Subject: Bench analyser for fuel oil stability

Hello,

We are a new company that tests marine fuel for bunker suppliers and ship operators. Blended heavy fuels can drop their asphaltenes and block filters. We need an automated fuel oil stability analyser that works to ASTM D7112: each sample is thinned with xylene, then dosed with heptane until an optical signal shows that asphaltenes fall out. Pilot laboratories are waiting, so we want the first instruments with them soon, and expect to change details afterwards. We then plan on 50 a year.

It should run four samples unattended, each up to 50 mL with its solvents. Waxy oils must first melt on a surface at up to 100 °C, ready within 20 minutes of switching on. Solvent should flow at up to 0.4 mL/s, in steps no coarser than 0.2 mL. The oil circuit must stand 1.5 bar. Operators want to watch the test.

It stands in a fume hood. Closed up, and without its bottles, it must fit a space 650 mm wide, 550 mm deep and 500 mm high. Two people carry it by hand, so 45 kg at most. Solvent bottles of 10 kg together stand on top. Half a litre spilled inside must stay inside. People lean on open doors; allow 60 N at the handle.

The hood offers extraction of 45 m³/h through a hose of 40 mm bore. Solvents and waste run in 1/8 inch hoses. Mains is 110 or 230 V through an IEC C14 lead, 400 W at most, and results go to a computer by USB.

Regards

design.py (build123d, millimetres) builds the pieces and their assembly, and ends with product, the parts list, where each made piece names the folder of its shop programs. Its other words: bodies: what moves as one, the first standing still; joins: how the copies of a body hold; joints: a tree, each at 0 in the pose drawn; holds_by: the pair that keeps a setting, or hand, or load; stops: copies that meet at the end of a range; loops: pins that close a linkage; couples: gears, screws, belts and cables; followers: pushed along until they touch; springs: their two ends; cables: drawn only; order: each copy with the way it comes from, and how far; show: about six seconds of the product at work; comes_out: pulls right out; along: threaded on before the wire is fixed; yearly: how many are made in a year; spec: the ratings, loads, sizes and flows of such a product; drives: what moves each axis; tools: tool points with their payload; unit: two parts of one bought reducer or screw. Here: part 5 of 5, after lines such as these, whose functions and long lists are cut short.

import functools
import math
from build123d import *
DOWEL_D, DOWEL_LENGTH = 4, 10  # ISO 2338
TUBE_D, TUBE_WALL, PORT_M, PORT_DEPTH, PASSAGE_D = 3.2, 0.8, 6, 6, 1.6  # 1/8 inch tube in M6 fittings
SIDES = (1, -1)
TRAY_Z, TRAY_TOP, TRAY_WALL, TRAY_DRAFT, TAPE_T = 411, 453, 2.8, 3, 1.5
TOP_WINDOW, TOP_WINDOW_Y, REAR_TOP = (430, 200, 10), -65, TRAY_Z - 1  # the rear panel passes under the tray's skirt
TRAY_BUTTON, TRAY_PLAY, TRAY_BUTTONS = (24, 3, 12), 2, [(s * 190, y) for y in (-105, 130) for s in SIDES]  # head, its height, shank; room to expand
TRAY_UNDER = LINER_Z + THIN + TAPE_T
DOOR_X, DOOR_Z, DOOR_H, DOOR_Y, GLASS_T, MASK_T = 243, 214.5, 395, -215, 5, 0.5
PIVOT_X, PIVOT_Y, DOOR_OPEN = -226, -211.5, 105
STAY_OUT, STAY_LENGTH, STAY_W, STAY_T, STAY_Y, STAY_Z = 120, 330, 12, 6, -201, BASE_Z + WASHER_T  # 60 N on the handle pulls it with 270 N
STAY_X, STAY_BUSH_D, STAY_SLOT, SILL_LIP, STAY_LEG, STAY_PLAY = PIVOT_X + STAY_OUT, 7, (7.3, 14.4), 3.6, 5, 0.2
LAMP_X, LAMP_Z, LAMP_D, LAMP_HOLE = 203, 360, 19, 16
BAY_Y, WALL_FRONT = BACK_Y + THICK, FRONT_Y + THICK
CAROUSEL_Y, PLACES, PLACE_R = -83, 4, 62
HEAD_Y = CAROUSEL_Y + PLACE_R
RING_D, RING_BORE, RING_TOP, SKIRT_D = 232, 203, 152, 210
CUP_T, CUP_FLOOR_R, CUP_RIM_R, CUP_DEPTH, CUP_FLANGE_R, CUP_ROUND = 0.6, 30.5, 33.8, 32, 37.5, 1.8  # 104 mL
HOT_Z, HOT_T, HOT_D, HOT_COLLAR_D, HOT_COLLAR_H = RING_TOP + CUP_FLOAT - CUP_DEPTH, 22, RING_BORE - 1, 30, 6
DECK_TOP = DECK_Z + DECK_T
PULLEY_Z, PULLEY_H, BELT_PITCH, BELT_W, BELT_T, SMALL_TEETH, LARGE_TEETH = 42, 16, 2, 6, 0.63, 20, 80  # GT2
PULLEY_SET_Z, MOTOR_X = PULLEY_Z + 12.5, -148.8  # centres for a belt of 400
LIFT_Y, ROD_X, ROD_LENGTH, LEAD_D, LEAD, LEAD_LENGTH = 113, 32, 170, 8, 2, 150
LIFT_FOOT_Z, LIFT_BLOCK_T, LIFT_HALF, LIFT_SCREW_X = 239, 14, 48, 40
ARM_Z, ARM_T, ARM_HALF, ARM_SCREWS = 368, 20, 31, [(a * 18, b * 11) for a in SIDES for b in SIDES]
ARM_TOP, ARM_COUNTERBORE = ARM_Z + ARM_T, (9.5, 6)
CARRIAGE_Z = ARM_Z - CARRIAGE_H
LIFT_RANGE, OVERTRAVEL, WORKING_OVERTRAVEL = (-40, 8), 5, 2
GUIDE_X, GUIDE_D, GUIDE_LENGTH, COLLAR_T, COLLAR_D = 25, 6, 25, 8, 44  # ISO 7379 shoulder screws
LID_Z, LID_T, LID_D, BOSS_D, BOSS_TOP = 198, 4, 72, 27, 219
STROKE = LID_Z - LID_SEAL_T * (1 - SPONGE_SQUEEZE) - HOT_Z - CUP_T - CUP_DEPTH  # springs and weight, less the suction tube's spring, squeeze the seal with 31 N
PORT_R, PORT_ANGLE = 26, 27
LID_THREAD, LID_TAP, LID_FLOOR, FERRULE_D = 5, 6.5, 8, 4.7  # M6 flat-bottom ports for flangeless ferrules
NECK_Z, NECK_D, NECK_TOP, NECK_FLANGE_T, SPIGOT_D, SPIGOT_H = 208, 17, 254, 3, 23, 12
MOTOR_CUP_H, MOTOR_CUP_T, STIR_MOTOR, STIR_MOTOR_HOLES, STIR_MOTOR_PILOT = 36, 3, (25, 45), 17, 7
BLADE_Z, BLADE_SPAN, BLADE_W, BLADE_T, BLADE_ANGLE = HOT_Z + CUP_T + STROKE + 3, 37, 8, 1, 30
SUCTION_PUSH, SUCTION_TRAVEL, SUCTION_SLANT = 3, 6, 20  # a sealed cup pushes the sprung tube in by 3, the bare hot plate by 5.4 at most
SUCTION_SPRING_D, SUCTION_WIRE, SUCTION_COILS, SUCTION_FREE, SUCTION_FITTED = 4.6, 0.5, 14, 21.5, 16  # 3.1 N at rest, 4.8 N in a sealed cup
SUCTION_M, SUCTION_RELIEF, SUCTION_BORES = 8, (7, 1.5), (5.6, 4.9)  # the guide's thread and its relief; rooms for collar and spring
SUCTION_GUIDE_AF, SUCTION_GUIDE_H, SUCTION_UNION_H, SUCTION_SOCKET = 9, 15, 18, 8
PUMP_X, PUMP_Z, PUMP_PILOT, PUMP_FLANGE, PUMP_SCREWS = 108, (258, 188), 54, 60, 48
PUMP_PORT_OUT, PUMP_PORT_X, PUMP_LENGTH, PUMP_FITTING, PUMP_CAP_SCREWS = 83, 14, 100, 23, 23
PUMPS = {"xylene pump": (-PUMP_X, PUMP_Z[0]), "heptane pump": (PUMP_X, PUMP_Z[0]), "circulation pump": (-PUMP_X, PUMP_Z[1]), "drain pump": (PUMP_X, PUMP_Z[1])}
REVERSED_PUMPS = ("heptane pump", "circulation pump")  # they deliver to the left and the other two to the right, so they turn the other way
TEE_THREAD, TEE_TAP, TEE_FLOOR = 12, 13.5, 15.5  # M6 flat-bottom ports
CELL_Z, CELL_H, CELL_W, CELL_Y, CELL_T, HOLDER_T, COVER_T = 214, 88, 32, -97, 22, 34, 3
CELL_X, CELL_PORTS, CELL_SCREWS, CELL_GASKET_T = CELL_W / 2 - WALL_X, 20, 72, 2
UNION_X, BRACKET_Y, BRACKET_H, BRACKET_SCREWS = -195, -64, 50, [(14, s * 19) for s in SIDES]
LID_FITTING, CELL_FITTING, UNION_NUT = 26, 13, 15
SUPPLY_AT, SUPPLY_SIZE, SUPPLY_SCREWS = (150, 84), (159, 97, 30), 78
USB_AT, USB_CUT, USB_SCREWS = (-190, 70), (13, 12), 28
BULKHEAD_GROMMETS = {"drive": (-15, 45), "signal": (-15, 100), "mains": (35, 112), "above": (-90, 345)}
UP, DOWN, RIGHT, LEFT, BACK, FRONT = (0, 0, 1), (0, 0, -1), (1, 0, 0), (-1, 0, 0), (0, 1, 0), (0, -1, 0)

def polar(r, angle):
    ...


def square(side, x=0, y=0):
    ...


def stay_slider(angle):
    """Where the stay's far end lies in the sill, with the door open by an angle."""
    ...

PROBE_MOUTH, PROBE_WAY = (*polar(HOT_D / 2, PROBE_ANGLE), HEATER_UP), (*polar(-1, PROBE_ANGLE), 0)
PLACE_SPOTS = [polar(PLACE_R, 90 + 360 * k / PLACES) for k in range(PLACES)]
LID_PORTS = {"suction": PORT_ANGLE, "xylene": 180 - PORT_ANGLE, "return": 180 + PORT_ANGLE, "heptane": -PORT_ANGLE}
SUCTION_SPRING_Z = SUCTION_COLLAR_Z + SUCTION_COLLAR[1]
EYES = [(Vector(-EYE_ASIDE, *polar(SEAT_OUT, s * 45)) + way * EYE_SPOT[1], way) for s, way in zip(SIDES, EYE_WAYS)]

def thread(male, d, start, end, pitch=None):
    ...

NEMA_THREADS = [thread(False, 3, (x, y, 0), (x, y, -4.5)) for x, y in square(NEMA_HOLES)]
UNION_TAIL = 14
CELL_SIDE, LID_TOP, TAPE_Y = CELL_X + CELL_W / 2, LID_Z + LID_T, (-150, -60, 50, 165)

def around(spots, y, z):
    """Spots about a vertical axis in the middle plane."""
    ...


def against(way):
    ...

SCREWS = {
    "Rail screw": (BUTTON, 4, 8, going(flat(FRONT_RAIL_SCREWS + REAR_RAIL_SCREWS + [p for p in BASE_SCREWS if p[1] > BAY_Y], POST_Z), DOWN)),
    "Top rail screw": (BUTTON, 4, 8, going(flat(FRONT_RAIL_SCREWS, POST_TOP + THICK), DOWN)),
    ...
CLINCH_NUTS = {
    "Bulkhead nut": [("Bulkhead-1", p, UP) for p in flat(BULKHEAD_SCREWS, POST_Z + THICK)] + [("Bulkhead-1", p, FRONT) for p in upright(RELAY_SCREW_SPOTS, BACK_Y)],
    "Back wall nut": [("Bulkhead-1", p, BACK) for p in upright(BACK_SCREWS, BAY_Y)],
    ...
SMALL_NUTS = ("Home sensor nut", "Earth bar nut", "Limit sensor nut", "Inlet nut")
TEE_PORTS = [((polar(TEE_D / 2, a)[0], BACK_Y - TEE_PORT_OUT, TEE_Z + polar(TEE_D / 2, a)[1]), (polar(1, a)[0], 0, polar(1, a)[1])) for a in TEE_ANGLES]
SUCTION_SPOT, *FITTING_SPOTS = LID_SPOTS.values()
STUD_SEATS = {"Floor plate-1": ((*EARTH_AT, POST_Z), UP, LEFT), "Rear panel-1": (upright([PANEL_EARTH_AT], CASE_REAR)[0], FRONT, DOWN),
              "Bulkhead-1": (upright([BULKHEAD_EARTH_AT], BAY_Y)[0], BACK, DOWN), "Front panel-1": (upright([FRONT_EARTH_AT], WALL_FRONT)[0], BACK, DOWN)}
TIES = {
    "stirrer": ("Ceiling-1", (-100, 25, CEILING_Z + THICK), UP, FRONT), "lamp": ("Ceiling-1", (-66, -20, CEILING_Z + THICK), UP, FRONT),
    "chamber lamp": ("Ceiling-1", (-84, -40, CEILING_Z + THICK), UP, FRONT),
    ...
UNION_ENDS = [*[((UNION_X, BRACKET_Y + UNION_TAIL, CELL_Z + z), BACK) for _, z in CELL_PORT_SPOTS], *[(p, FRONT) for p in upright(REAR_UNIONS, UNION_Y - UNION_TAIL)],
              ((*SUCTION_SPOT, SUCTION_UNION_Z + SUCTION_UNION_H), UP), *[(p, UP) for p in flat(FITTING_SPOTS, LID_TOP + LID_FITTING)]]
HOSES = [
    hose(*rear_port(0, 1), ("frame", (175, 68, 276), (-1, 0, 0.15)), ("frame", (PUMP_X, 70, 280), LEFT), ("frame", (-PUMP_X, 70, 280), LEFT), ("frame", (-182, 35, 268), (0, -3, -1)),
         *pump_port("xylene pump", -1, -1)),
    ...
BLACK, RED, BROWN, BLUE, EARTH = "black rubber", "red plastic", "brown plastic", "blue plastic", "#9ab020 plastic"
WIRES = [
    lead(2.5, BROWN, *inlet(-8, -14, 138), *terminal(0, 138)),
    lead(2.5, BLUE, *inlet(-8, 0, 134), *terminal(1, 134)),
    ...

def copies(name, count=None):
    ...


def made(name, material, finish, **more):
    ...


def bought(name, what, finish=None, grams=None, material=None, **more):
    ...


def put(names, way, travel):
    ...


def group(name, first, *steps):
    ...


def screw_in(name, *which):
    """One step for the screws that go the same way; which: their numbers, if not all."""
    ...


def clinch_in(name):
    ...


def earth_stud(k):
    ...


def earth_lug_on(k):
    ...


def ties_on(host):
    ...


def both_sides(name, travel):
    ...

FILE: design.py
def pump_parts(k):
    return [f"Pump {part}-{k}" for part in ("body", "ring", "head", "liner", "motor", "piston")]


EXTRUDED, MILLED, SHEET, STAINLESS, WETTED, TURNED = "aluminium 6063-T6", "aluminium 6061-T6", "aluminium 5052-H32", "stainless steel 304", "stainless steel 316", "stainless steel 303"
HARDENED = "stainless steel 420"  # for what is clinched into stainless sheet
PALE, SILVER, MID, JET, STEEL, ALU, WHITE = "#c4c5c3 paint", "#939393 anodised aluminium", "#6f6f6d plastic", "#08080a paint", "stainless steel", "aluminium", "#e4e4e0 plastic"
STEPPER, LEAD_SET = "NEMA 17 stepper motor 1.5 A 0.4 N m", "NEMA 17 stepper motor 1.5 A with lead screw Tr8x2 and bronze nut"
PUMP, STIRRER, LAMP = "valveless ceramic piston pump 100 uL for liquids to 100 C, with NEMA 17 stepper motor 1.2 A and index sensor", "DC gear motor 25 mm 24 V 4 W 600 rpm", "panel indicator lamp 16 mm 24 V 0.5 W"
FORK = "slotted optical sensor 5 V"
FITTING_THREAD, TEE_FITTING_THREAD, LID_FITTING_THREAD, UNION_THREAD = ([thread(True, PORT_M, (0, 0, 0), (0, 0, -length))] for length in (PORT_DEPTH, TEE_THREAD, LID_THREAD, UNION_TAIL))
UNION = "stainless bulkhead union M6 for 1/8 inch tube"

PIECES = {}
for entry in (
    made("Floor plate", "galvanised steel DX51D", "zinc steel"), made("Top plate", SHEET, ALU), made("Cross rail", EXTRUDED, PALE), made("Sill", EXTRUDED, PALE),
    *[made(f"{side} {name}", material, finish) for side in ("Right", "Left") for name, material, finish in (
        ("side rail", EXTRUDED, PALE), ("front shoe", "PA12", "#858482 plastic"), ("rear shoe", "PA12", "#bdbdbb plastic"), ("front post", EXTRUDED, SILVER),
        ("rear post", EXTRUDED, SILVER), ("side panel", EXTRUDED, PALE), ("wall", STAINLESS, STEEL))],
    made("Foot", "PA12", MID), made("Foot pad", "rubber NBR", BLACK), made("Top clip", "PA12", MID), made("Side handle", MILLED, PALE),
    made("Corner foot", MILLED, ALU), made("Corner pad", "rubber NBR", BLACK), made("Tray", "HDPE", "#333437 plastic"), made("Tray button", "HDPE", "#333437 plastic"), made("Tray liner", SHEET, ALU),
    made("Front panel", SHEET, JET), made("Service cover", SHEET, JET), made("Rear panel", SHEET, PALE), made("Door post", "stainless steel 430", STEEL),
    made("Door mask", "PET", "#08080a plastic"), made("Hinge cap", TURNED, STEEL), made("Cap washer", "rubber EPDM", BLACK), made("Hinge leaf", TURNED, STEEL), made("Edge pad", "rubber NBR", BLACK),
    made("Door handle", EXTRUDED, "#1c1c1f paint"), made("Handle gasket", "rubber EPDM", BLACK), made("Strike", MILLED, "#1c1c1f paint"),
    made("Stay", STAINLESS, "blackened steel"), made("Stay bush", TURNED, STEEL), made("Stay bracket", MILLED, "#08080a anodised aluminium"),
    made("Bulkhead", STAINLESS, STEEL), made("Chamber floor", STAINLESS, STEEL), made("Ceiling", SHEET, ALU),
    made("Hose duct", STAINLESS, STEEL), made("Exhaust tube", STAINLESS, STEEL), made("Union yoke", STAINLESS, STEEL), made("Pan bracket", STAINLESS, STEEL), made("Ring gasket", "foam", BLACK),
    made("Deck", SHEET, ALU), made("Deck pillar", MILLED, ALU), made("Insulator", "phenolic laminate", "#6b4326 plastic"), made("Bearing housing", MILLED, ALU),
    made("Carousel shaft", TURNED, STEEL), made("Bearing spacer", TURNED, STEEL), made("Bearing sleeve", TURNED, STEEL), made("Home flag", STAINLESS, STEEL), made("Hot plate", MILLED, ALU),
    made("Well ring", MILLED, ALU), made("Hub", MILLED, ALU), made("Carousel disc", MILLED, ALU), made("Knob", MILLED, ALU), made("Cup", SHEET, ALU),
    made("Lift foot", MILLED, ALU), made("Lift yoke", MILLED, ALU), made("Stop collar", MILLED, ALU), made("Carriage", MILLED, ALU), made("Lift arm", MILLED, ALU),
    made("Lift flag", STAINLESS, STEEL), made("Head spring", STAINLESS, STEEL), made("Head collar", MILLED, ALU), made("Head tube", STAINLESS, STEEL), made("Motor cup", MILLED, ALU),
    made("Neck", TURNED, STEEL), made("Lid", WETTED, STEEL, threads=[thread(False, SUCTION_M, *[(*polar(PORT_R, LID_PORTS["suction"]), z) for z in (LID_T, LID_T - LID_TAP)])]),
    made("Lid seal", "foam", BLACK), made("Coupling", TURNED, STEEL), made("Stirrer shaft", WETTED, STEEL),
    made("Propeller", WETTED, STEEL), made("Propeller hub", WETTED, STEEL), *[made(f"{name} tube", WETTED, STEEL) for name in ("Suction", "Return", "Dosing", "Cell")],
    made("Tee block", "PTFE", WHITE), made("Cell block", WETTED, STEEL), made("Cell gasket", "rubber FKM", BLACK), made("Prism holder", MILLED, ALU),
    made("Holder cover", SHEET, ALU), made("Union bracket", STAINLESS, STEEL), made("Controller board", "FR4", "green plastic"), made("Amplifier board", "FR4", "green plastic"),
    made("Head sleeve", MILLED, ALU), made("Suction collar", WETTED, STEEL), made("Suction spring", STAINLESS, STEEL),
    made("Suction guide", "brass C360", "nickel", threads=[thread(True, SUCTION_M, (0, 0, -SUCTION_RELIEF[1]), (0, 0, -LID_THREAD))]),

    bought("Door glass", "grey toughened glass 486 x 395 x 5, drilled and ground", "#505054 clear", 2400, "glass"), bought("Tray tape", "polyethylene foam tape 25 x 1.5, adhesive on one side", "grey plastic", 13, "foam"),
    bought("Front tray stud", "STUD M4x18"), bought("Rear tray stud", "STUD M4x10"), bought("Tray nut", "ISO10511 M4", "blackened steel"),
    bought("Stay washer", "PTFE washer 7.2 x 12 x 1", "black plastic", 0.2, "PTFE"), bought("Friction washer", "nylon washer 7.2 x 14 x 1", "black plastic", 0.1, "PA6"),
    bought("Stay spring", "disc spring DIN 2093 C 14, 7.2 x 14 x 0.35, free height 0.8", "blackened steel", 0.3, "spring steel"),
    bought("Pivot bush", "flanged polymer plain bearing 5 x 6 x 8", "grey plastic", 0.2, "acetal (POM)"), bought("Cap sleeve", "nylon spacer 8.2 x 10.8 x 5", "black plastic", 0.2, "PA6"),
    bought("Magnet", "MAGNET 10x3"), bought("Hub pin", "ISO2338 3x8"), *[bought(f"{where} dowel", f"ISO2338 {DOWEL_D}x{DOWEL_LENGTH}", STEEL) for where in ("Lift", "Arm")],
    bought("Pan seal", "self-adhesive closed-cell FKM sponge strip 8 x 3", BLACK, 10, "foam"), bought("Pan nut", "ISO10511 M4", STEEL, material=STAINLESS),
    bought("Front seal", "fluoroelastomer sealant from a cartridge, 7 mL", BLACK, 11, "rubber FKM"),
    bought("Pan stud", "stainless weld stud ISO 13918 PT M4 x 10", STEEL, 1, STAINLESS, threads=[thread(True, 4, (0, 0, 1), (0, 0, 10))]),
    bought("Pan washer", "heavy washer DIN 7349 4.3 x 12 x 1.6", STEEL, 1.2, STAINLESS), bought("Home flag washer", "large washer 4.3 x 15 x 1.25", STEEL, 1.6, STAINLESS),
    bought("Lamp", LAMP, "#8a8a8a paint", 18, threads=[thread(True, LAMP_HOLE, (0, 0, 0), (0, 0, -14), 1)]), bought("Lamp lens", LAMP, WHITE, 1),
    bought("Lamp pane", "glass disc 50 x 3, edges ground", "clear", 15, "glass"), bought("Chamber lamp", "potted round LED lamp 40 x 10, 24 V 2 W, with lead", WHITE, 25),
    bought("Lamp nut", "panel nut M16x1", STEEL, 2, threads=[thread(False, LAMP_HOLE, (0, 0, 0), (0, 0, 3), 1)]),
    bought("Door switch", "reed switch M8 24 V 0.5 A", "black plastic", 6, threads=[thread(True, 8, (0, 0, 0), (0, 0, -18), 1.25)]), bought("Door switch nut", "ISO4035 M8"),
    bought("Grommet", "FKM grommet 10 x 14 for 2 mm sheet", BLACK, 1, "rubber FKM"), bought("Wall grommet", "FKM grommet 10 x 14 for 1.5 mm sheet", BLACK, 1, "rubber FKM"),
    bought("Detector grommet", "FKM grommet 3.5 x 6 for 1.5 mm sheet", BLACK, 0.2, "rubber FKM"),
    bought("Head plug", "FKM plug 28 with a grip for 3 mm cable", BLACK, 8, "rubber FKM"), bought("Cable tie", "adhesive mount 19 x 19 with cable tie", WHITE, 1, "PA6"),
    bought("Well seal", "ORING 198x3", BLACK, material="rubber FKM"),
    *[bought(f"{where} bearing {ring}", f"BEARING {size}") for where, size in (("Carousel", 6001), ("Stirrer", 624)) for ring in ("outer", "inner")],
    bought("Carousel seal", "FKM shaft seal 12 x 22 x 5", BLACK, 3, "rubber FKM"), bought("Stirrer seal", "FKM shaft seal 4 x 11 x 4", BLACK, 1, "rubber FKM"),
    bought("Large pulley", "GT2 timing pulley 80 teeth, bore 12", ALU, 52, threads=[thread(False, 4, (6, 0, PULLEY_SET_Z - PULLEY_Z), (12, 0, PULLEY_SET_Z - PULLEY_Z))]),
    bought("Small pulley", "GT2 timing pulley 20 teeth, bore 5", ALU, 6, threads=[thread(False, 3, (2.5, 0, PULLEY_SET_Z - PULLEY_Z), (8, 0, PULLEY_SET_Z - PULLEY_Z))]),
    bought("Belt", "GT2 timing belt 400 x 6", BLACK, 4, "rubber CR"),
    bought("Carousel motor", STEPPER, "#222222 paint", 220, threads=NEMA_THREADS), bought("Carousel rotor", STEPPER, STEEL, 60),
    bought("Lift motor", LEAD_SET, "#222222 paint", 220, threads=NEMA_THREADS), bought("Lead screw", LEAD_SET, STEEL, 110), bought("Lead nut", LEAD_SET, "brass", 12),
    bought("Guide rod", "hardened and ground shaft 10 h6 x 170", STEEL, 104), bought("Ball bush", "linear ball bushing LM10LUU", STEEL, 62),
    bought("Head bush", "PTFE-lined wrapped plain bearing ISO 3547 32 x 36 x 20", "zinc steel", 32),
    bought("Guide screw", "shoulder screw ISO 7379 6 x 25, M5", STEEL, 9, threads=[thread(True, 5, (0, 0, 0), (0, 0, -9.5))]),
    *[bought(f"{what} sensor", FORK, "black plastic", 3) for what in ("Home", "Limit", "Landing")],
    bought("Heater", "cartridge heater 10 x 60, 230 V 250 W", STEEL, 25), bought("Temperature probe", "Pt1000 temperature sensor 4 x 40", STEEL, 4),
    bought("Thermal cut-out", "thermal cut-out 110 C 250 V 10 A, self-holding until the mains is switched off, M4 stud, with insulated terminals", "black plastic", 10, threads=[thread(True, 4, (0, 0, 0), (0, 0, -6))]),
    bought("Stirrer motor", STIRRER, STEEL, 65, threads=[thread(False, 3, (0, s * STIR_MOTOR_HOLES / 2, 0), (0, s * STIR_MOTOR_HOLES / 2, 4.5)) for s in SIDES]), bought("Stirrer rotor", STIRRER, STEEL, 25),
    bought("Lid fitting", "stainless adaptor for an M6 flat-bottom port, with flangeless PEEK ferrule and lock ring, from 1/8 inch tube to 1/8 inch hose", STEEL, 8, WETTED,
           threads=[*LID_FITTING_THREAD, thread(True, PORT_M, (0, 0, LID_FITTING), (0, 0, LID_FITTING - PORT_DEPTH - 3))]),
    bought("Suction union", "stainless straight union with ferrule, from 1/8 inch tube to 1/8 inch hose", STEEL, 4, WETTED,
           threads=[thread(True, PORT_M, (0, 0, SUCTION_UNION_H), (0, 0, SUCTION_UNION_H - PORT_DEPTH - 3))]),
    bought("Cell fitting", "stainless compression fitting M6 with FKM seal, bored through for 1/8 inch tube", STEEL, 4, threads=FITTING_THREAD),
    bought("Cell union", UNION, STEEL, 7, threads=UNION_THREAD), bought("Cell union nut", "ISO4035 M6", STEEL, material=STAINLESS),
    bought("Rear union", UNION, STEEL, 7, threads=UNION_THREAD), bought("Rear union nut", "ISO4035 M6", STEEL, material=STAINLESS),
    bought("Hose nut", "stainless compression nut M6 with ferrule for 1/8 inch tube", STEEL, 2, threads=[thread(False, PORT_M, (0, 0, 0), (0, 0, -PORT_DEPTH))]),
    bought("Pump body", PUMP, "#77777a paint", 330, threads=[thread(False, 4, (x, y, 0), (x, y, -6)) for x, y in square(PUMP_SCREWS)]), bought("Pump ring", PUMP, "#3d5f8c paint", 30),
    bought("Pump head", PUMP, "black plastic", 35, threads=[*[thread(False, PORT_M, (s * PUMP_PORT_X, 0, PUMP_PORT_OUT), (s * (PUMP_PORT_X - PORT_DEPTH - 0.6), 0, PUMP_PORT_OUT)) for s in SIDES],
                                                           *[thread(False, 3, (0, s * PUMP_CAP_SCREWS / 2, PUMP_LENGTH), (0, s * PUMP_CAP_SCREWS / 2, PUMP_LENGTH - 7)) for s in SIDES]]),
    bought("Pump liner", PUMP, WHITE, 10), bought("Pump motor", PUMP, "#222222 paint", 280), bought("Pump piston", PUMP, STEEL, 95),
    bought("Pump fitting", "PVDF compression fitting M6 with FKM seal for 1/8 inch tube", WHITE, 5, threads=FITTING_THREAD),
    bought("Tee fitting", "PVDF fitting for an M6 flat-bottom port, with flangeless ETFE ferrule for 1/8 inch tube", WHITE, 2, threads=TEE_FITTING_THREAD),
    bought("Prism", "right-angle prism 25 x 25 x 25, N-BK7", "clear", 20, "glass"), bought("Emitter", "LED 5", "red plastic"), bought("Photodiode", "PIN photodiode 5 mm", "clear", 1), bought("Cell washer", "ISO7089 M5", STEEL, material=STAINLESS),
    *[bought(f"{name} standoff", "STANDOFF M3x10", STEEL, material=HARDENED) for name in ("Controller", "Amplifier")],
    bought("Power supply", "enclosed power supply 110/230 V to 24 V 150 W", ALU, 480, threads=[thread(False, 3, (s * SUPPLY_SCREWS / 2, 0, 0), (s * SUPPLY_SCREWS / 2, 0, 5)) for s in SIDES]),
    bought("Heater relay", "solid-state relay 230 V 10 A, input 24 V, with finger guard", "black plastic", 90),
    bought("Mains inlet", "IEC C14 inlet 250 V 4 A with two-pole rocker switch, T4A fuse and filter", "black plastic", 80),
    bought("USB socket", "panel socket USB B with lead", "black plastic", 15, threads=[thread(False, 3, (s * USB_SCREWS / 2, 0, 0), (s * USB_SCREWS / 2, 0, -7)) for s in SIDES]),
    bought("Fan", "fan 80 x 25, 24 V 2 W, with tachometer output", "black plastic", 75), bought("Fan nut", "ISO10511 M4"),
    bought("Earth bar", "brass earth bar 9 x 8 with 7 screw terminals", "brass", 38),
    bought("Earth stud", "STUD M4x10", STEEL, material=HARDENED), bought("Earth lug", "ring terminal M4", "brass", 1), bought("Earth washer", "toothed lock washer DIN 6798 A 4.3", STEEL, 0.2), bought("Earth nut", "ISO4032 M4"),
    *[bought(name, f"{standard} M{m}x{length}", STEEL, material=STAINLESS) for name, (standard, m, length, _) in SCREWS.items()],
    *[bought(name, "CLINCH M3" if name in SMALL_NUTS else "CLINCH M4", STEEL, material=HARDENED) for name in CLINCH_NUTS],
):
    PIECES.update(entry)

HOSE_NUTS = copies("Hose nut", len(UNION_ENDS))
ORDER = [
    {"put": ["Floor plate-1"]}, *clinch_in("Home sensor nut"), *clinch_in("Earth bar nut"), *earth_stud(1), put(["Sill-1", "Cross rail-1"], DOWN, 20), put("Pivot bush-1", UP, 15),
    put(["Right side rail-1", "Left side rail-1"], DOWN, 20), *screw_in("Rail screw"), put(copies("Foot", 6), DOWN, 25), *screw_in("Foot screw"), put(copies("Foot pad", 6), DOWN, 10),
    put("Home sensor-1", UP, 20), *screw_in("Home sensor screw"), put("Earth bar-1", UP, 20), *screw_in("Earth bar screw"), *ties_on("Floor plate-1"),

    group("bulkhead", "Bulkhead-1", group("duct", "Hose duct-1", put("Union yoke-1", BACK, 20)), put("@duct", BACK, 15), put("Exhaust tube-1", BACK, 15),
          *clinch_in("Bulkhead nut"), *clinch_in("Back wall nut"), *clinch_in("Limit sensor nut"), put(copies("Controller standoff", 6), FRONT, 15), *earth_stud(3),
          *screw_in("Back wall screw"), put(copies("Grommet", len(BULKHEAD_GROMMETS)), BACK, 10),
          put(copies("Rear union", 3), BACK, 20), put(copies("Rear union nut", 3), FRONT, 20), put(HOSE_NUTS[2:5], FRONT, 12),
          put("Power supply-1", BACK, 40), *screw_in("Supply screw"), put("Heater relay-1", BACK, 40), *screw_in("Relay screw"),
          put("Controller board-1", BACK, 40), *screw_in("Controller screw"), put(copies("Limit sensor", 2), BACK, 30), *screw_in("Limit sensor screw"),
          group("tee", "Tee block-1", *[put(f"Tee fitting-{k + 1}", way, 15) for k, (_, way) in enumerate(TEE_PORTS)]), put("@tee", FRONT, 40), *screw_in("Tee screw"),
          *[put(pump_parts(k + 1), BACK, 130) for k in range(len(PUMPS))], *screw_in("Pump screw"), *screw_in("Pump cap screw"),
          put(copies("Pump fitting", 8)[::2], RIGHT, 15), put(copies("Pump fitting", 8)[1::2], LEFT, 15)),
    put("@bulkhead", UP, 40), *screw_in("Bulkhead screw"),

    group("detector", "Prism holder-1", put("Prism-1", FRONT, 30), *[put(name, against(way), 25) for name, (_, way) in zip(("Photodiode-1", "Emitter-1"), EYES)],
          put("Holder cover-1", BACK, 15), *screw_in("Cover screw"), put("Cell gasket-1", FRONT, 15), put("Cell block-1", FRONT, 30), put(copies("Cell washer", 2), FRONT, 10),
          *screw_in("Cell screw"), put(copies("Cell fitting", 2), FRONT, 15),
          group("unions", "Union bracket-1", put(copies("Cell union", 2), FRONT, 20), put(copies("Cell union nut", 2), BACK, 25), put(HOSE_NUTS[:2], BACK, 12)),
          put("@unions", RIGHT, 25), *screw_in("Bracket screw"), put(copies("Cell tube", 2), FRONT, 70)),
    group("left wall", "Left wall-1", *clinch_in("Left wall nut"), put(copies("Amplifier standoff", 4), LEFT, 15), put(["Wall grommet-1", *copies("Detector grommet", 2)], RIGHT, 10),
          put("@detector", RIGHT, 30), *screw_in("Detector screw"), put("Amplifier board-1", RIGHT, 20), *screw_in("Amplifier screw"), *ties_on("Left wall-1")),
    group("right wall", "Right wall-1", *clinch_in("Right wall nut"), *ties_on("Right wall-1")),
    put("@left wall", LEFT, 100), put("@right wall", RIGHT, 60), *screw_in("Wall foot screw"), *screw_in("Wall screw"),
    group("ceiling", "Ceiling-1", *clinch_in("Ceiling nut"), *ties_on("Ceiling-1"), put("Lamp pane-1", UP, 10), put("Chamber lamp-1", UP, 15)), put("@ceiling", FRONT, 300), *screw_in("Ceiling screw"),

    group("lift", "Lift foot-1", put(copies("Lift dowel", 2), FRONT, 15), put(["Lift motor-1", "Lead screw-1"], DOWN, 160), *screw_in("Lift motor screw"), put(copies("Guide rod", 2), UP, 25), *screw_in("Rod set screw", 1, 2),
          put(copies("Stop collar", 2), UP, 160), *screw_in("Stop collar screw"),
          group("carriage", "Carriage-1", put(copies("Arm dowel", 2), UP, 15), put(copies("Ball bush", 2), UP, 60), put("Lift flag-1", BACK, 45), *screw_in("Lift flag screw")),
          put("@carriage", UP, 100), put("Lead nut-1", UP, 50), *screw_in("Lead nut screw"), put("Lift arm-1", UP, 45), *screw_in("Arm screw"),
          put("Lift yoke-1", UP, 25), *screw_in("Rod set screw", 3, 4)),
    put("@lift", BACK, 220), *screw_in("Lift screw"), put("Landing sensor-1", UP, 20), *screw_in("Landing sensor screw"), *ties_on("Lift arm-1"),
    group("sleeve", "Head sleeve-1", put("Head bush-1", DOWN, 25), put("Head bush-2", UP, 25)), {"put": ["@sleeve"], "path": [[0, 0, -80], [0, -260, 0]]},

    group("head", "Neck-1", group("stirrer", "Stirrer shaft-1", put(["Stirrer bearing outer-1", "Stirrer bearing inner-1"], DOWN, 55)),  # each bearing is pressed by its inner ring
          put("@stirrer", DOWN, 80), put(["Stirrer bearing outer-2", "Stirrer bearing inner-2"], UP, 20),
          group("lid", "Lid-1", put("Stirrer seal-1", UP, 25), put("Lid seal-1", DOWN, 10), put(copies("Lid fitting", 3), UP, 25), put(["Return tube-1", *copies("Dosing tube", 2)], DOWN, 25),
                group("suction", "Suction tube-1", put("Suction collar-1", UP, 40)), put("@suction", UP, 50), put("Suction spring-1", UP, 35), put("Suction guide-1", UP, 35),
                put("Suction union-1", UP, 15), put(HOSE_NUTS[5:], UP, 12)),
          put("@lid", DOWN, 60), *screw_in("Lid set screw"),
          group("propeller", "Propeller-1", put("Propeller hub-1", UP, 10)), put("@propeller", DOWN, 15), *screw_in("Propeller set screw"),
          put("Coupling-1", UP, 20), *screw_in("Coupling set screw", 1),
          group("stirrer drive", "Motor cup-1", put(["Stirrer motor-1", "Stirrer rotor-1"], UP, 25), *screw_in("Stirrer motor screw")),
          put("@stirrer drive", UP, 40), *screw_in("Coupling set screw", 2), put("Head tube-1", UP, 90), *screw_in("Head screw")),
    {"put": ["@head"], "path": [[0, 0, -85], [0, -260, 0]]}, put("Head collar-1", UP, 20), *screw_in("Collar set screw"), put(copies("Head spring", 2), UP, 20), put(copies("Guide screw", 2), UP, 45),
    put("Head plug-1", UP, 15),

    group("carousel", "Deck-1",
          group("spindle", "Bearing housing-1", put(["Carousel bearing outer-1", "Carousel bearing inner-1"], DOWN, 15), put("Bearing sleeve-1", UP, 30),
                put(["Carousel bearing outer-2", "Carousel bearing inner-2"], UP, 15), put("Carousel shaft-1", UP, 60)),
          put("@spindle", UP, 35), *screw_in("Housing screw"), put(["Carousel motor-1", "Carousel rotor-1"], UP, 35), *screw_in("Carousel motor screw"),
          put("Bearing spacer-1", DOWN, 25), put(["Large pulley-1", "Small pulley-1"], DOWN, 25), *screw_in("Large pulley set screw"), *screw_in("Small pulley set screw"),
          {"put": ["Belt-1"], "in_place": "wound"},  # the endless belt is laid over the pulleys with the motor slid in
          put("Home flag-1", DOWN, 10), put("Home flag washer-1", DOWN, 10), *screw_in("Home flag screw"), put(copies("Deck pillar", 4), DOWN, 10), *screw_in("Deck screw"),
          put(copies("Insulator", 4), UP, 10),
          group("hot plate", "Hot plate-1", put("Carousel seal-1", UP, 10), put("Heater-1", BACK, 75), put("Temperature probe-1", against(PROBE_WAY), 45), *screw_in("Heater set screw"),
                *screw_in("Probe set screw"), put("Thermal cut-out-1", DOWN, 15), *earth_lug_on(5), *screw_in("Earth screw"), put("Well seal-1", UP, 15)),
          put("@hot plate", UP, 60), *screw_in("Hot plate screw"),
          group("hub", "Hub-1", put("Hub pin-1", UP, 12)), put("@hub", UP, 20), *screw_in("Hub set screw"),
          group("chamber floor", "Chamber floor-1", put(copies("Pan stud", 4), DOWN, 10),
                *[group(f"pan bracket {k + 1}", f"Pan bracket-{k + 1}", step) for k, step in enumerate(clinch_in("Chamber floor nut"))], put(["@pan bracket 1", "@pan bracket 2"], DOWN, 15),
                put(copies("Pan washer", 4), DOWN, 15), put(copies("Pan nut", 4), DOWN, 15),  # drawn tight once the brackets are screwed to the walls
                put("Pan seal-1", BACK, 10), put("Ring gasket-1", UP, 10), put("Well ring-1", UP, 25), *screw_in("Ring screw")),
          put("@chamber floor", UP, 45),
          put("Carousel disc-1", UP, 15), put("Knob-1", UP, 10), *screw_in("Knob screw"), put(copies("Cup", PLACES), UP, 40)),
    put("@carousel", FRONT, 320), *screw_in("Pillar screw"), *screw_in("Chamber floor screw"),

    group("front", "Front panel-1", *clinch_in("Service cover nut"), *earth_stud(4), put("Door post-1", FRONT, 10), *screw_in("Door post screw"), put(["Lamp-1", "Lamp lens-1"], FRONT, 30), put("Lamp nut-1", BACK, 30),
          put("Door switch-1", FRONT, 25), put("Door switch nut-1", BACK, 25)),
    {"put": ["Front seal-1"], "in_place": "poured"},  # the front panel is screwed on while it is wet
    put("@front", FRONT, 60), *screw_in("Front panel screw"), put("Service cover-1", FRONT, 20), *screw_in("Service cover screw"), *both_sides("front post", 40), *both_sides("rear post", 40),
    put([f"{side} {end} shoe-1" for side in ("Right", "Left") for end in ("front", "rear")], DOWN, 20), put(copies("Corner foot", 4), DOWN, 20), *screw_in("Shoe screw"),
    put(copies("Corner pad", 4), DOWN, 10),
    put(["Right side panel-1", "Left side panel-1"], UP, 420), put(copies("Top clip", 6), UP, 20), put("Side handle-1", RIGHT, 20), put("Side handle-2", LEFT, 20),
    *screw_in("Front handle screw"), *screw_in("Rear handle screw"), *earth_lug_on(6), *earth_lug_on(7), *screw_in("Panel earth screw"),

    group("top", "Cross rail-2", put("Pivot bush-2", DOWN, 15), put("Top plate-1", UP, 10), *screw_in("Top rail screw")), put("@top", UP, 30), *screw_in("Top screw"),
    group("tray", "Tray liner-1", put(copies("Front tray stud", 2) + copies("Rear tray stud", 2), UP, 25), put(copies("Tray tape", len(TAPE_Y)), UP, 10), put("Tray-1", UP, 40),
          put(copies("Tray button", len(TRAY_BUTTONS)), DOWN, 10)),
    put("@tray", UP, 40), {"put": copies("Tray nut", 2), "path": [[0, 0, -30], [0, -60, 0]]}, {"put": copies("Tray nut", 4)[2:], "path": [[0, 0, -30], [0, 60, 0]]},
    *[group(f"leaf {k}", f"Hinge leaf-{k}", put(f"Edge pad-{k}", FRONT, 10), *screw_in("Hinge screw", k)) for k in (1, 2)], put("@leaf 1", UP, 15), put("@leaf 2", DOWN, 15),
    group("door", "Door glass-1", put("Door mask-1", BACK, 10), put(copies("Cap sleeve", 2), FRONT, 10), put("Handle gasket-1", FRONT, 10), put("Door handle-1", FRONT, 10),
          put("Strike-1", BACK, 10), *screw_in("Door handle screw"), put(copies("Magnet", 2), BACK, 10),
          put("Stay bracket-1", BACK, 15), put("Stay bush-1", UP, 12), put("Stay washer-1", DOWN, 10), put("Stay-1", DOWN, 10), *screw_in("Stay screw", 1)),
    put("@door", FRONT, 60), put(copies("Cap washer", 2), FRONT, 10), put(copies("Hinge cap", 2), FRONT, 15),  # the glass goes in between the leaves, and locks both pivots in their bushes
    put("Stay washer-2", FRONT, 40), put("Stay bush-2", DOWN, 15), put("Friction washer-1", DOWN, 15), put("Stay spring-1", DOWN, 15), *screw_in("Stay screw", 2),
    group("rear", "Rear panel-1", *clinch_in("Inlet nut"), *earth_stud(2), put("Mains inlet-1", BACK, 50), *screw_in("Inlet screw"),
          put("USB socket-1", FRONT, 15), *screw_in("USB screw"), put("Fan-1", FRONT, 15), *screw_in("Fan screw"), put(copies("Fan nut", 4), FRONT, 15)),
    put("@rear", BACK, 60), *screw_in("Rear panel screw"),
]

JOINS = [
    *[[nut, sheet, "press"] for name, seats in CLINCH_NUTS.items() for nut, (sheet, _, _) in zip(copies(name), seats)],
    *[[c, "Bulkhead-1", "press"] for c in copies("Controller standoff", 6)], *[[c, "Left wall-1", "press"] for c in copies("Amplifier standoff", 4)],
    *[[c, sheet, "press"] for c, sheet in zip(copies("Earth stud", 4), STUD_SEATS)],
    *[[c, "Tray liner-1", "press"] for c in copies("Front tray stud", 2) + copies("Rear tray stud", 2)], ["Pivot bush-1", "Sill-1", "press"], ["Pivot bush-2", "Cross rail-2", "press"],
    *[[c, host, "press"] for name, host in (("Lift dowel", "Lift foot-1"), ("Arm dowel", "Carriage-1")) for c in copies(name, 2)],
    ["Hose duct-1", "Bulkhead-1", "weld"], ["Exhaust tube-1", "Bulkhead-1", "weld"], ["Union yoke-1", "Hose duct-1", "weld"], ["Propeller-1", "Propeller hub-1", "weld"],  # TIG
    *[[c, "Chamber floor-1", "weld"] for c in copies("Pan stud", 4)],  # capacitor discharge
    *[[c, "Tray-1", "weld"] for c in copies("Tray button", len(TRAY_BUTTONS))],  # hot-plate welded, in a jig

    *[[f"Corner pad-{k + 1}", foot, "glue"] for k, foot in enumerate(copies("Corner foot", 4))], *[[f"Edge pad-{k}", f"Hinge leaf-{k}", "glue"] for k in (1, 2)],
    *[[pad, foot, "glue"] for pad, foot in zip(copies("Foot pad", 6), copies("Foot", 6))], *[[c, host, "glue"] for c, (host, *_) in zip(copies("Cable tie", len(TIES)), TIES.values())],
    *[[c, "Right side panel-1" if k < 3 else "Left side panel-1", "glue"] for k, c in enumerate(copies("Top clip", 6))],
    *[[c, "Tray liner-1", "glue"] for c in copies("Tray tape", len(TAPE_Y))], ["Pan seal-1", "Chamber floor-1", "glue"],
    *[["Front seal-1", sheet, "glue"] for sheet in ("Chamber floor-1", "Front panel-1")],
    ["Lamp pane-1", "Ceiling-1", "glue"], ["Chamber lamp-1", "Lamp pane-1", "glue"],  # the pane with sealant all round, the lamp by its rim
    ["Door mask-1", "Door glass-1", "glue"], ["Stay bracket-1", "Door glass-1", "glue"], ["Magnet-1", "Strike-1", "glue"], ["Magnet-2", "Door mask-1", "glue"],
    *[[f"Carousel bearing {ring}-{k}", seat, "press"] for k in (1, 2) for ring, seat in (("outer", "Bearing housing-1"), ("inner", "Carousel shaft-1"))],
    *[[c, "Stirrer shaft-1", "press"] for c in copies("Stirrer bearing inner", 2)],
    ["Lamp lens-1", "Lamp-1", "press"], ["Carousel seal-1", "Hot plate-1", "press"], ["Stirrer seal-1", "Lid-1", "press"], ["Hub pin-1", "Hub-1", "press"], ["Head plug-1", "Head tube-1", "press"],
    ["Lid seal-1", "Lid-1", "snap"], *[[c, "Head sleeve-1", "press"] for c in copies("Head bush", 2)],
    ["Head sleeve-1", "Lift arm-1", "glue"],  # retaining compound
    *[[tube, f"Lid fitting-{k + 1}", "crimp"] for k, tube in enumerate(("Dosing tube-1", "Return tube-1", "Dosing tube-2"))],  # ferrules that nuts draw tight
    ["Suction tube-1", "Suction union-1", "crimp"], ["Suction collar-1", "Suction tube-1", "weld"],
    *[[f"Cell tube-{k}", f"{end}-{k}", "crimp"] for k in (1, 2) for end in ("Cell fitting", "Cell union")],  # ferrules that nuts draw tight
    *[[c, "Prism holder-1", "glue"] for c in ("Prism-1", "Photodiode-1", "Emitter-1")],  # black epoxy
]

CAROUSEL_AXIS, HEAD_AXIS, SEALED, RAISED = [0, CAROUSEL_Y, DECK_TOP], [0, HEAD_Y, NECK_Z], -STROKE - WORKING_OVERTRAVEL, LIFT_RANGE[1] - 1
CUPS = {f"cup {k + 1}": copy for k, copy in enumerate(copies("Cup", PLACES))}  # they stand on the hot plate, and the disc pushes them round

product = {
    "name": "Automated fuel oil stability analyser",
    "yearly": 50,
    "pieces": PIECES,
    "bodies": {
        "frame": ["Floor plate-1"],
        "door": ["Door glass-1", "Door mask-1", "Door handle-1", "Handle gasket-1", "Strike-1", "Stay bracket-1",
                 *[c for name in ("Hinge cap", "Cap washer", "Cap sleeve", "Hinge leaf", "Edge pad", "Magnet", "Hinge screw", "Door handle screw") for c in copies(name, 2)]],
        # the disc spring clamps the sill's lip between two washers: their 25 N of friction hold the open door against 6 N at its handle
        "stay": ["Stay-1", "Friction washer-1", "Stay spring-1", *[c for name in ("Stay bush", "Stay washer", "Stay screw") for c in copies(name, 2)]],
        "carousel": [*[f"{name}-1" for name in ("Carousel shaft", "Bearing spacer", "Bearing sleeve", "Large pulley", "Large pulley set screw", "Home flag", "Home flag washer", "Home flag screw", "Hub", "Hub pin", "Hub set screw",
                                                "Carousel disc", "Knob", "Knob screw")], *copies("Carousel bearing inner", 2)],
        **{cup: [copy] for cup, copy in CUPS.items()},
        "carousel rotor": ["Carousel rotor-1", "Small pulley-1", "Small pulley set screw-1"],
        "lead screw": ["Lead screw-1"],
        "carriage": ["Carriage-1", "Lift arm-1", "Lead nut-1", "Lift flag-1", "Head sleeve-1", *copies("Head bush", 2), *copies("Ball bush", 2), *copies("Guide screw", 2), *copies("Head spring", 2),
                     *copies("Lead nut screw"), *copies("Arm screw"), *copies("Arm dowel", 2), *copies("Lift flag screw"), "Landing sensor-1", *copies("Landing sensor screw"), copies("Cable tie", len(TIES))[-1]],
        "head": [*[f"{name}-1" for name in ("Head collar", "Head tube", "Head plug", "Motor cup", "Neck", "Lid", "Lid seal", "Lid set screw", "Stirrer seal", "Stirrer motor", "Suction guide", "Suction spring", "Return tube")],
                 *[c for name in ("Stirrer bearing outer", "Dosing tube", "Collar set screw", "Head screw", "Stirrer motor screw") for c in copies(name, 2)], *copies("Lid fitting", 3), *HOSE_NUTS[6:]],
        "suction tube": ["Suction tube-1", "Suction collar-1", "Suction union-1", HOSE_NUTS[5]],
        "stirrer": ["Stirrer rotor-1", "Coupling-1", "Stirrer shaft-1", "Propeller-1", "Propeller hub-1", "Propeller set screw-1", *copies("Stirrer bearing inner", 2), *copies("Coupling set screw")],
        **{name: [f"Pump piston-{k + 1}"] for k, name in enumerate(PUMPS)},
    },
    "joins": JOINS,
    "joints": [
        {"name": "door", "type": "hinge", "on": "frame", "moves": "door", "at": [PIVOT_X, PIVOT_Y, DOOR_Z], "axis": list(DOWN), "range": [0, DOOR_OPEN], "holds_by": ["Magnet-1", "Door post-1"]},
        {"name": "stay", "type": "hinge", "on": "door", "moves": "stay", "at": [STAY_X, STAY_Y, STAY_Z], "axis": list(UP), "holds_by": ["Friction washer-1", "Sill-1"]},
        {"name": "carousel", "type": "hinge", "on": "frame", "moves": "carousel", "at": CAROUSEL_AXIS, "axis": list(UP)},
        *[{"name": cup, "type": "slide", "on": "carousel", "moves": cup, "at": list(at), "axis": list(UP), "range": [0, CUP_DEPTH], "comes_out": True}
          for cup, at in zip(CUPS, around(PLACE_SPOTS, CAROUSEL_Y, HOT_Z))],
        {"name": "carousel rotor", "type": "hinge", "on": "frame", "moves": "carousel rotor", "at": [MOTOR_X, CAROUSEL_Y, DECK_TOP], "axis": list(UP)},
        {"name": "lift", "type": "slide", "on": "frame", "moves": "carriage", "at": [0, LIFT_Y, CARRIAGE_Z], "axis": list(UP), "range": list(LIFT_RANGE)},
        {"name": "lead screw", "type": "hinge", "on": "frame", "moves": "lead screw", "at": [0, LIFT_Y, LIFT_FOOT_Z], "axis": list(UP)},
        {"name": "overtravel", "type": "slide", "on": "carriage", "moves": "head", "at": [0, HEAD_Y, ARM_Z], "axis": list(UP), "range": [0, OVERTRAVEL]},
        {"name": "suction tube", "type": "slide", "on": "head", "moves": "suction tube", "at": [*SUCTION_SPOT, LID_TOP], "axis": list(UP), "range": [0, SUCTION_TRAVEL]},
        {"name": "stirrer", "type": "hinge", "on": "head", "moves": "stirrer", "at": HEAD_AXIS, "axis": list(UP)},
        *[{"name": name, "type": "hinge", "on": "frame", "moves": name, "at": [x, BAY_Y, z], "axis": list(BACK if name in REVERSED_PUMPS else FRONT)}
          for name, (x, z) in PUMPS.items()],  # each piston also strokes as it turns
    ],
    "loops": [{"between": ["frame", "stay"], "type": "slot", "at": [stay_slider(0), STAY_Y, STAY_Z], "axis": list(UP), "along": list(RIGHT)}],
    "stops": [
        {"joint": "door", "at": 0, "between": ["Strike-1", "Door post-1"]}, {"joint": "door", "at": DOOR_OPEN, "between": ["Stay bush-2", "Sill-1"]},
        *[{"joint": cup, "at": 0, "between": [copy, "Hot plate-1"]} for cup, copy in CUPS.items()],
        {"joint": "lift", "at": LIFT_RANGE[0], "between": ["Carriage-1", "Stop collar-1"]}, {"joint": "lift", "at": LIFT_RANGE[1], "between": ["Lift arm-1", "Lift yoke-1"]},
        {"joint": "overtravel", "at": 0, "between": ["Head collar-1", "Lift arm-1"]}, {"joint": "overtravel", "at": OVERTRAVEL, "between": ["Head tube-1", "Head bush-1"]},
        {"joint": "suction tube", "at": 0, "between": ["Suction collar-1", "Lid-1"]}, {"joint": "suction tube", "at": SUCTION_TRAVEL, "between": ["Suction collar-1", "Suction guide-1"]},
    ],
    "couples": [
        {"follows": "carousel rotor", "drive": "carousel", "between": ["Small pulley-1", "Large pulley-1"], "belt": "Belt-1"},
        {"follows": "lead screw", "drive": "lift", "ratio": -360 / LEAD, "between": ["Lead screw-1", "Lead nut-1"], "unit": True},
    ],
    "followers": [{"joint": "overtravel", "between": ["Lid seal-1", *copies("Cup", PLACES)], "toward": -1},
                  {"joint": "suction tube", "between": ["Suction tube-1", *copies("Cup", PLACES)], "toward": -1}],
    "springs": [*[{"copy": f"Head spring-{k + 1}", "from": ["head", [s * GUIDE_X, HEAD_Y, ARM_TOP + COLLAR_T]], "to": ["carriage", [s * GUIDE_X, HEAD_Y, ARM_TOP + GUIDE_LENGTH]]} for k, s in enumerate(SIDES)],
                {"copy": "Suction spring-1", "from": ["suction tube", [*SUCTION_SPOT, SUCTION_SPRING_Z]], "to": ["head", [*SUCTION_SPOT, SUCTION_SPRING_Z + SUCTION_FITTED]]}],
    "drives": [
        {"joint": "carousel", "by": ["Carousel motor-1", "Carousel rotor-1"], "rated": 0.7, "peak": 1.0, "speed": 45},
        {"joint": "lift", "by": ["Lift motor-1", "Lead screw-1"], "rated": 80, "peak": 120, "speed": 15},
        {"joint": "stirrer", "by": ["Stirrer motor-1", "Stirrer rotor-1"], "rated": 0.03, "peak": 0.08, "speed": 3600},
        *[{"joint": name, "by": [f"Pump motor-{k + 1}", f"Pump piston-{k + 1}"], "rated": 0.25, "peak": 0.35, "speed": 1800} for k, name in enumerate(PUMPS)],
    ],
    "tools": [{"on": "Lid-1", "at": [0, HEAD_Y, BLADE_Z], "payload_kg": 0}, {"on": "Carousel disc-1", "at": [0, HEAD_Y, RING_TOP], "payload_kg": 0.25}],
    # Mains, 230 V, 4 A: inlet with rocker switch, fuse and filter -> power supply; -> heater relay -> thermal cut-out -> heater (250 W; a 110 V machine has a 110 V heater).
    #   Earth goes to a stud of its own in the floor plate; from the bar on that plate a wire each goes to supply, hot plate, bulkhead and the four panels.
    # 24 V, 6.5 A: power supply -> controller (5 A fuse) -> six A4988 drivers, a four-core cable each: carousel 1 A, lift 0.4 A, four pumps 1 A;
    #   -> transistor outputs, a pair each: stirrer 0.3 A, heater relay 15 mA, lamp 20 mA, chamber lamp 83 mA; -> fan 0.1 A, three cores.
    #   The fan blows inward, so that no vapour enters the bay; without its tachometer's pulses nothing is heated or dosed.
    #   The four pump cables are wired alike; the controller crosses one coil at the sockets of the heptane and the circulation pump.
    # 5 V, 1 A: converter on the controller -> microcontroller; home, top, bottom, landing and four pump index sensors, a three-core cable each.
    #   A cup trips the landing sensor at lift -38, with 32 N; a landing above that is a collision and stops the lift. On an empty place only the suction tube's
    #   spring gives, with 6 N at most: the bottom sensor is reached at -39.5 with no landing, and nothing is dosed. A pump that misses its index has stalled, and is stopped.
    #   A run whose doses leave the optical signal unchanged is stopped too.
    # 3.3 V, 50 mA: regulator on the controller -> drivers' logic; -> amplifier board (four cores) -> emitter, a pair, a screened pair.
    #   The amplifier gives 0.3 V and 110 mV a nA, up to 27 nA; the emitter is chopped, and the dark reading taken off.
    # 3.3 V, 1 mA: the microcontroller's own rail, which is its converter's reference too -> Pt1000 divider, a pair.
    # The door switch closes the enable line of all six drivers, the stirrer and the heater, so an open door stops them; a link on the controller bridges it for service.
    # Plugs at the controller, one kind for each pin-out: JST VH 2 supply; XH 4 steppers, XH 3 optical sensors, XH 2 switched outputs;
    #   PH 4 amplifier, PH 3 fan, PH 2 door switch; ZH 2 Pt1000.
    # USB goes from the controller to the rear socket.
    "cables": HOSES + WIRES,
    "order": ORDER,
    "show": [
        {"move": {"door": 100, "lift": RAISED}, "seconds": 0.8},
        {"move": {"carousel": 360 / PLACES}, "seconds": 0.8},
        {"move": {"lift": SEALED, "stirrer": 360}, "seconds": 0.9},
        {"move": {"stirrer": 900, "xylene pump": 720, "circulation pump": 720}, "seconds": 0.6, "steady": True},
        {"move": {"stirrer": 1440, "heptane pump": 720, "circulation pump": 1440}, "seconds": 0.6, "steady": True},
        {"move": {"drain pump": 720}, "seconds": 0.4, "steady": True},
        {"move": {"lift": RAISED, "stirrer": 1800}, "seconds": 0.9},
        {"move": {"carousel": 2 * 360 / PLACES}, "seconds": 0.8},
        {"move": {"door": 0, "lift": 0}, "seconds": 0.8},
    ],
    "spec": {"size": [585, 464, 453], "grams": 38000, "volts": 230, "watts": 400, "hot": {"Heater-1": 100},
             "loads": [{"on": "Side handle-1", "newtons": 200, "way": list(UP)}, {"joint": "door", "newtons": 60}, {"in": "Cell block-1", "bar": 1.5},
                       {"on": "Tray-1", "newtons": 100, "at": [0, TOP_WINDOW_Y, TRAY_UNDER + TRAY_WALL], "way": list(DOWN)}],  # bottles of solvent
             "flows": [{"of": "xylene", "bar": 1.5, "bore": 0.7, **{end: [UNION_X, BRACKET_Y + UNION_TAIL - 2, CELL_Z + s * CELL_PORTS / 2] for end, s in (("in", -1), ("out", 1))}}]},
}
